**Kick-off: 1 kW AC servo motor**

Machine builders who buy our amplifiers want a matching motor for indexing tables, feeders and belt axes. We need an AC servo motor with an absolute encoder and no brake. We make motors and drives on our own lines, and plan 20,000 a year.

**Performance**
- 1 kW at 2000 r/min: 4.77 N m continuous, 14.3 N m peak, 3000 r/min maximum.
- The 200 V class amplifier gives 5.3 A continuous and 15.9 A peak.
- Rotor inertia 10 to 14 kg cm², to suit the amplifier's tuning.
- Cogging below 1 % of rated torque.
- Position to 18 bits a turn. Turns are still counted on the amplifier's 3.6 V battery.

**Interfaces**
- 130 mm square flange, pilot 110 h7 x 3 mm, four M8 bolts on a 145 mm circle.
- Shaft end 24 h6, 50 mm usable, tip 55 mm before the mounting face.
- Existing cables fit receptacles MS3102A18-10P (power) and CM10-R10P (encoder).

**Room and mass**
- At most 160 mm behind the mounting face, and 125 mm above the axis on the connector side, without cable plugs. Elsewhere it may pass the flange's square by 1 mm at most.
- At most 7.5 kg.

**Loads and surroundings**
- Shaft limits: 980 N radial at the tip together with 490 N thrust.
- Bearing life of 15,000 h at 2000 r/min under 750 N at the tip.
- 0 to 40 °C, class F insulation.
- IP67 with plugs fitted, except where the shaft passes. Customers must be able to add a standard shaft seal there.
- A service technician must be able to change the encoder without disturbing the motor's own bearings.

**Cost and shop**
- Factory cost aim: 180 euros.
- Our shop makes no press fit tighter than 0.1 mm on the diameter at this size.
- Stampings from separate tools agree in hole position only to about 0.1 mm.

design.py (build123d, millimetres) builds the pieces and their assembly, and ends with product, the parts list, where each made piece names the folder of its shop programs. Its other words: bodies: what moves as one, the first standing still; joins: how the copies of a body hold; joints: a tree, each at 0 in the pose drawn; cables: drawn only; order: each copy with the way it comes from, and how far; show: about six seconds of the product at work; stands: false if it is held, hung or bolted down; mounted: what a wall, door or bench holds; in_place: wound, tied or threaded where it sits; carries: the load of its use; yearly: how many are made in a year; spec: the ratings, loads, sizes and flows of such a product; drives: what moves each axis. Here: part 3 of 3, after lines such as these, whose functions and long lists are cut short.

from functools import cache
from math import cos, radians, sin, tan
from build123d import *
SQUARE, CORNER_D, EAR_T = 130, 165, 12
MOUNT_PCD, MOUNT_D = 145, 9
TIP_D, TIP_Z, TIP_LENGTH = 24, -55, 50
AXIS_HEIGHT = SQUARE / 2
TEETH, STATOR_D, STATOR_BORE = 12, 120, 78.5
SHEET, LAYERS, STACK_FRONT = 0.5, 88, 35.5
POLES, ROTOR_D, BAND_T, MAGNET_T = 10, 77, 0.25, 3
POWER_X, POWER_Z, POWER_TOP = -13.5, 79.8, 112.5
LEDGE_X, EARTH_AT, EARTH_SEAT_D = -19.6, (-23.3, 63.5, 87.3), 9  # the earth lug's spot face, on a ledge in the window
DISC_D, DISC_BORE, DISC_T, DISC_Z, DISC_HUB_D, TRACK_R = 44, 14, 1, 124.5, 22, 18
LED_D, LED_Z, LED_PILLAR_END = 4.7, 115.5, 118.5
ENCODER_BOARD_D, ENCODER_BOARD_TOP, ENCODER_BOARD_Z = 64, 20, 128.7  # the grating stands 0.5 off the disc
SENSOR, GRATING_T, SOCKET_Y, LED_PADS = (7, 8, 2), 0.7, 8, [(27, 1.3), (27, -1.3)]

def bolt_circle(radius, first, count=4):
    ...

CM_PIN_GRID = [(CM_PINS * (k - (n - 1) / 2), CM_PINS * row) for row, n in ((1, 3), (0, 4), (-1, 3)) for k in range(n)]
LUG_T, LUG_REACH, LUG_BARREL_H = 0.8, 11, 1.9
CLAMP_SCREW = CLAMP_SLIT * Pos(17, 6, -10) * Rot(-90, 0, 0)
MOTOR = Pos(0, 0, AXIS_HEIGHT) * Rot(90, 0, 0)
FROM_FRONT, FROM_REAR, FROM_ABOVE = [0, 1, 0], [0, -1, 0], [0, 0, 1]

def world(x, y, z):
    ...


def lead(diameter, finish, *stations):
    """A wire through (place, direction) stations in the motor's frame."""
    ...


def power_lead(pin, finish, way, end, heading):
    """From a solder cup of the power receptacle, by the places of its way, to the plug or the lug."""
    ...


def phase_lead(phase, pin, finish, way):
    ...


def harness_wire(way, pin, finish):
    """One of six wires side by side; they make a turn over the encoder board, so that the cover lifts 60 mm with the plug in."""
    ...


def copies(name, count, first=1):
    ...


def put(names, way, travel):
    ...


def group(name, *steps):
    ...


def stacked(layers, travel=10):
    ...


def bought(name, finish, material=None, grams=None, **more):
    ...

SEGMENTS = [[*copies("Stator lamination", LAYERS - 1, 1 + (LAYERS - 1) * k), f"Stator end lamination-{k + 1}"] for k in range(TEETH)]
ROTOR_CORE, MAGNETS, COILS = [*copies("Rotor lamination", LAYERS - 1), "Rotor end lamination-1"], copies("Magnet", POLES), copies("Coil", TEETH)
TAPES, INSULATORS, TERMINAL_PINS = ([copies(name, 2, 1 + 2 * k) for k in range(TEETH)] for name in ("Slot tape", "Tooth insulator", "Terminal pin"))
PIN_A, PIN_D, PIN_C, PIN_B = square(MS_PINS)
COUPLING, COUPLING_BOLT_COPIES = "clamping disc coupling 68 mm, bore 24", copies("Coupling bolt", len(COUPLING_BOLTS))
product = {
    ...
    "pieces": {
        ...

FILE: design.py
        "Rating plate": bought("self-adhesive polyester label 46 x 32", "#c8c8cc plastic", "PET", 0.2),
        "User coupling": bought(COUPLING, "#cfcbc8 paint", "aluminium", 450, prop=True,
                                threads=[{"male": False, "d": 5, "pitch": 0.8, "from": (CLAMP_SCREW * Pos(0, 0, -6.75)).position, "to": (CLAMP_SCREW * Pos(0, 0, -19)).position}]),
        "Coupling bolt": bought(COUPLING, "steel", "steel", 3.5, prop=True),
        "Coupling clamp screw": bought("ISO4762 M5x16", "blackened steel", prop=True),
    },
    "bodies": {
        "stator": ["Frame-1"],
        "rotor": ["Shaft-1", *ROTOR_CORE, *copies("Balance plate", 2), *MAGNETS, "Magnet band-1", "Front bearing inner-1", "Rear bearing inner-1",
                  "Retaining ring-1", "Oldham slider-1", "Encoder spindle-1", *copies("Spindle bearing inner", 2), "Disc hub-1", "Code disc-1",
                  "Turn magnet-1", "User coupling-1", *COUPLING_BOLT_COPIES, "Coupling clamp screw-1"],
    },  # slider and spindle turn with the shaft, but float on its line by the Oldham coupling's play
    "joins": [
        *[[a, b, "crimp"] for pack in (*SEGMENTS, ROTOR_CORE) for a, b in zip(pack, pack[1:])],  # the interlocks
        # Laser seams run down the twelve joints of the closed ring; a joint is named by its end sheets
        *[[SEGMENTS[k - 1][n], SEGMENTS[k][n], "weld"] for k in range(TEETH) for n in (0, -1)],
        [SEGMENTS[0][LAYERS // 2], "Frame-1", "press"],
        ["Stator dowel-1", "Frame-1", "press"],
        ["Encoder dowel-1", "Rear bracket-1", "press"],
        *[[tape, SEGMENTS[k][LAYERS // 2], "glue"] for k in range(TEETH) for tape in TAPES[k]],
        *[["Potting-1", part, "glue"] for k in range(TEETH) for part in (SEGMENTS[k][0], SEGMENTS[k][-1], *INSULATORS[k], COILS[k])],
        ["Potting-1", "Frame-1", "glue"],
        *[[pin, other, how] for k in range(TEETH) for pin in TERMINAL_PINS[k]
          for other, how in ((INSULATORS[k][1], "press"), (COILS[k], "solder"), ("Connection board-1", "solder"))],
        ["Phase header-1", "Connection board-1", "solder"],
        ["Phase plug-1", "Phase header-1", "press"],  # the plug latches
        *[[part, "Shaft-1", "press"] for part in (*ROTOR_CORE, *copies("Balance plate", 2), "Front bearing inner-1", "Rear bearing inner-1")],
        *[[part, other, "glue"] for part in MAGNETS for other in (ROTOR_CORE[LAYERS // 2], "Magnet band-1")],  # each is bonded along the whole core
        ["Retaining ring-1", "Shaft-1", "snap"],
        ["User coupling-1", "Shaft-1", "clamp"],
        # Inner rings and hub are bonded while a weight of 10 N on the hub preloads the bearings against the shoulder between them
        *[[part, "Encoder spindle-1", "glue"] for part in (*copies("Spindle bearing inner", 2), "Disc hub-1")],
        *[[part, "Encoder base-1", "press"] for part in copies("Spindle bearing outer", 2)],
        ["Code disc-1", "Disc hub-1", "glue"],  # centred on its tracks while the spindle turns
        ["Turn magnet-1", "Encoder spindle-1", "glue"],
        ["Encoder LED-1", "Encoder base-1", "glue"],
        ["Photodiode array-1", "Encoder board-1", "solder"],
        ["Turn sensor-1", "Encoder board-1", "solder"],
        ["Line driver-1", "Encoder board-1", "solder"],
        ["Fixed grating-1", "Photodiode array-1", "glue"],
        ["Harness socket-1", "Encoder board-1", "solder"],
        ["Harness plug-1", "Harness socket-1", "press"],  # the plug latches
        ["Encoder label-1", "Encoder cover-1", "glue"],
        ["Heat label-1", "Frame-1", "glue"],
        ["Rating plate-1", "Frame-1", "glue"],
    ],
    "joints": [{"name": "shaft", "type": "hinge", "on": "stator", "moves": "rotor", "at": world(0, 0, 0), "axis": [0, 1, 0]}],
    "drives": [{"joint": "shaft", "by": ["Coil-1", "Magnet-1"], "rated": 4.77, "peak": 14.3, "speed": 18000, "brake": False}],  # all coils and magnets drive

    # Rails, all from the servo amplifier, which also holds the breaker, the overload trip and the stop circuit, and brakes dynamically:
    #   three phases, 200 V class, 5.3 A rated and 15.9 A peak: pins A, B, C - leads U, V, W of 1.25 mm2 - plug - connection board - twelve coils in star
    #   protective earth: pin D - green and yellow lead - lug on a bare spot face of the rear bracket - the other housings, by their bare joint faces
    #   5 V 0.15 A (pin 8) and ground (5), battery 3.6 V (4), one RS-485 pair (1, 2), shield (10): encoder receptacle - six wires - plug on the encoder board
    #   lamp, 16 mA: encoder board - two wires - LED under the code disc
    "cables": [
        # The power leads' slack lies in the terminal box and the bracket's window, over 20 mm outside the rotor
        phase_lead("U", PIN_A, "red plastic", [(-13.5, 73, 78), (-21.5, 73, 80), (-24, 77, 85), (-19.5, 80, 89), (-11.5, 78, 89), (-4.5, 72.5, 90.5)]),
        phase_lead("V", PIN_B, "white plastic", [(-15, 71, 81.5), (-26, 70.5, 84), (-25.5, 72.5, 94), (-14, 73.5, 95.5)]),
        phase_lead("W", PIN_C, "black plastic", [(-17.5, 64.5, 84), (-5, 64, 84), (-4, 78.5, 83), (-14, 79, 91.5)]),
        power_lead(PIN_D, "#7fa82a plastic", [(-13, 73, 76), (-3.5, 73, 76.5), (0, 71.5, 82.5), (-4, 68.5, 88)],
                   (EARTH_AT[0] + LUG_REACH, EARTH_AT[1] + LUG_BARREL_H, EARTH_AT[2]), (-1, 0, 0)),
        *[harness_wire(way, pin, f"{colour} plastic")
          for way, (pin, colour) in enumerate(((8, "red"), (5, "black"), (4, "orange"), (1, "blue"), (2, "white"), (10, "grey")))],
        *[lead(0.6, f"{colour} plastic", ((TRACK_R + 4.5, y, LED_Z + 4.5), (1, 0, 0)), ((x, y, LED_Z + 8.5), (0, 0, 1)), ((x, y, ENCODER_BOARD_Z), (0, 0, 1)))
          for (x, y), colour in zip(LED_PADS, ("red", "black"))],
    ],
    "order": [
        # The dies stack and lock the sheets, and deliver twelve tooth packs and one rotor core
        *[group(f"pack {k + 1}", *stacked(SEGMENTS[k])) for k in range(TEETH)],
        group("rotor core", *stacked(ROTOR_CORE)),
        *[group(f"tooth {k + 1}", put(f"@pack {k + 1}", FROM_REAR, 10), put(TAPES[k][0], [x, 0, y], 15), put(TAPES[k][1], [-x, 0, -y], 15),
                put(INSULATORS[k][0], FROM_FRONT, 30), put(INSULATORS[k][1], FROM_REAR, 30), put(TERMINAL_PINS[k], FROM_REAR, 15),
                {"put": [COILS[k]], "in_place": "wound"}) for k, (x, y) in enumerate(bolt_circle(1, 0, TEETH))],
        group("stator ring", *[put(f"@tooth {k + 1}", FROM_REAR, 70) for k in range(TEETH)]),
        group("ring board", put("Connection board-1", FROM_REAR, 10), put("Phase header-1", FROM_REAR, 10)),
        put("Frame-1", FROM_ABOVE, 10),
        put("Stator dowel-1", FROM_FRONT, 40),  # pressed flush with the spigot's end
        put("@stator ring", FROM_REAR, 70),  # into the hot frame, with any of its notches on the dowel
        put("@ring board", FROM_REAR, 10),  # header toward the frame's top
        {"put": ["Potting-1"], "in_place": "poured"},  # hot, under vacuum; the frame then goes back to the lathe for its spigots
        put("Frame O-ring-1", FROM_FRONT, 10),
        put("Frame O-ring-2", FROM_REAR, 20),
        group("rotor unit", put("Shaft-1", FROM_REAR, 10), *stacked(["Balance plate-1", "@rotor core", "Balance plate-2"], 75),
              *[put(part, [x, 0, y], 15) for part, (x, y) in zip(MAGNETS, bolt_circle(1, 0, POLES))],
              {"put": ["Magnet band-1"], "in_place": "wound"},
              put(["Rear bearing inner-1", "Rear bearing outer-1"], FROM_REAR, 25),
              put("Bearing retainer-1", FROM_FRONT, 90),
              put(["Front bearing inner-1", "Front bearing outer-1"], FROM_FRONT, 90),
              put("Retaining ring-1", FROM_FRONT, 70),
              put("Front flange-1", FROM_FRONT, 90),
              group("bearing cover", put("Bearing cover-1", FROM_FRONT, 10), put("Front O-ring-1", FROM_REAR, 10)),
              put("@bearing cover", FROM_FRONT, 70),
              put(copies("Sealing washer", 4), FROM_FRONT, 10),
              put(copies("Retainer screw", 4), FROM_FRONT, 35)),
        put("@rotor unit", FROM_FRONT, 100),
        put(copies("Lock washer M5", 4), FROM_FRONT, 15),
        put(copies("Front screw", 4), FROM_FRONT, 35),
        group("bracket", put("Rear bracket-1", FROM_REAR, 10), put("Encoder dowel-1", FROM_REAR, 10), put("Wave washer-1", FROM_FRONT, 30)),
        put("@bracket", FROM_REAR, 40),
        put(copies("Lock washer M5", 4, 5), FROM_REAR, 10),
        put(copies("Rear screw", 4), FROM_REAR, 50),
        # The receptacle comes with its leads, plug and lug; the box is held tipped forward while those two are fitted
        group("box", put("Terminal box-1", FROM_ABOVE, 10),
              put("Power gasket-1", FROM_ABOVE, 10), put(["Power receptacle-1", *copies("Power pin", 4)], FROM_ABOVE, 20),
              put(copies("Lock washer M3", 4), FROM_ABOVE, 25), put(copies("Receptacle screw", 4), FROM_ABOVE, 35)),
        put("Box gasket-1", FROM_ABOVE, 10),
        put("Phase plug-1", FROM_ABOVE, 30),
        put("Earth lug-1", FROM_ABOVE, 10), put("Earth lock washer-1", FROM_ABOVE, 10), put("Earth screw-1", FROM_ABOVE, 15),
        put("@box", FROM_ABOVE, 20),
        put(copies("Box screw", 4), FROM_ABOVE, 30),
        group("encoder", put("Encoder base-1", FROM_REAR, 10),
              put(["Spindle bearing inner-1", "Spindle bearing outer-1"], FROM_FRONT, 20),
              put(["Spindle bearing inner-2", "Spindle bearing outer-2"], FROM_REAR, 20),
              put("Encoder spindle-1", FROM_FRONT, 30),
              put("Encoder LED-1", FROM_REAR, 20),
              put("Disc hub-1", FROM_REAR, 15), put("Code disc-1", FROM_REAR, 10), put("Turn magnet-1", FROM_REAR, 10),
              group("sensor board", put("Encoder board-1", FROM_REAR, 10), put("Photodiode array-1", FROM_FRONT, 10),
                    put("Fixed grating-1", FROM_FRONT, 10), put(["Turn sensor-1", "Line driver-1"], FROM_FRONT, 10),
                    put("Harness socket-1", FROM_REAR, 10)),
              put("@sensor board", FROM_REAR, 15), put(copies("Plain washer M3", 3, 5), FROM_REAR, 10),
              put(copies("Lock washer M3", 3, 9), FROM_REAR, 10), put(copies("Board screw", 3), FROM_REAR, 15),
              put("Encoder O-ring-1", FROM_FRONT, 10), put("Encoder O-ring-2", FROM_REAR, 30)),
        put("Oldham slider-1", FROM_REAR, 15),
        put("@encoder", FROM_REAR, 15),  # its zero is found from the back EMF and stored on its board
        put(copies("Base sleeve", 4), FROM_REAR, 25),
        put(copies("Base screw", 4), FROM_REAR, 40),
        put("Harness plug-1", FROM_ABOVE, 10),
        group("cover", put("Encoder cover-1", FROM_REAR, 10), put("Encoder gasket-1", FROM_ABOVE, 10),
              put(["Encoder receptacle-1", "Encoder insert-1", *copies("Encoder pin", len(CM_PIN_GRID))], FROM_ABOVE, 15),
              put(copies("Small lock washer", 4), FROM_ABOVE, 15), put(copies("Encoder receptacle screw", 4), FROM_ABOVE, 20)),
        put("@cover", FROM_REAR, 35),
        put(copies("Plain washer M3", 4), FROM_REAR, 30),
        put(copies("Lock washer M3", 4, 5), FROM_REAR, 30),
        put(copies("Cover screw", 4), FROM_REAR, 40),
        put("Encoder label-1", FROM_REAR, 10),
        put("Heat label-1", [-1, 0, 0], 10),
        put("Rating plate-1", [1, 0, 0], 10),
        put(["User coupling-1", *COUPLING_BOLT_COPIES], FROM_FRONT, 35),
        put("Coupling clamp screw-1", Plane(MOTOR * CLAMP_SCREW).z_dir, 35),
    ],
    "show": [{"move": {"shaft": 90}, "seconds": 0.8}, {"move": {"shaft": 180}, "seconds": 0.8},
             {"move": {"shaft": 1080}, "seconds": 2.4, "steady": True}, {"move": {"shaft": 0}, "seconds": 2}],
    "carries": [{"on": ["Shaft-1"], "newtons": 980}],
    "stands": False,
    "mounted": ["Front flange-1"],
    "spec": {
        "size": [SQUARE, None, AXIS_HEIGHT + POWER_TOP],
        "grams": 6500,
        "mates": [["Front flange-1", f"PCD {MOUNT_PCD}"]],
        "volts": 200, "watts": 1000,  # at the shaft
        "ip": 67,  # with both plugs on, and but for the shaft's passage
        "loads": [{"on": "Shaft-1", "newtons": 980, "way": [0, 0, -1], "at": world(0, 0, TIP_Z)},
                  {"on": "Shaft-1", "newtons": 490, "way": FROM_REAR, "at": world(0, 0, TIP_Z)},
                  {"joint": "shaft", "newton_metres": 14.3}],
    },
}
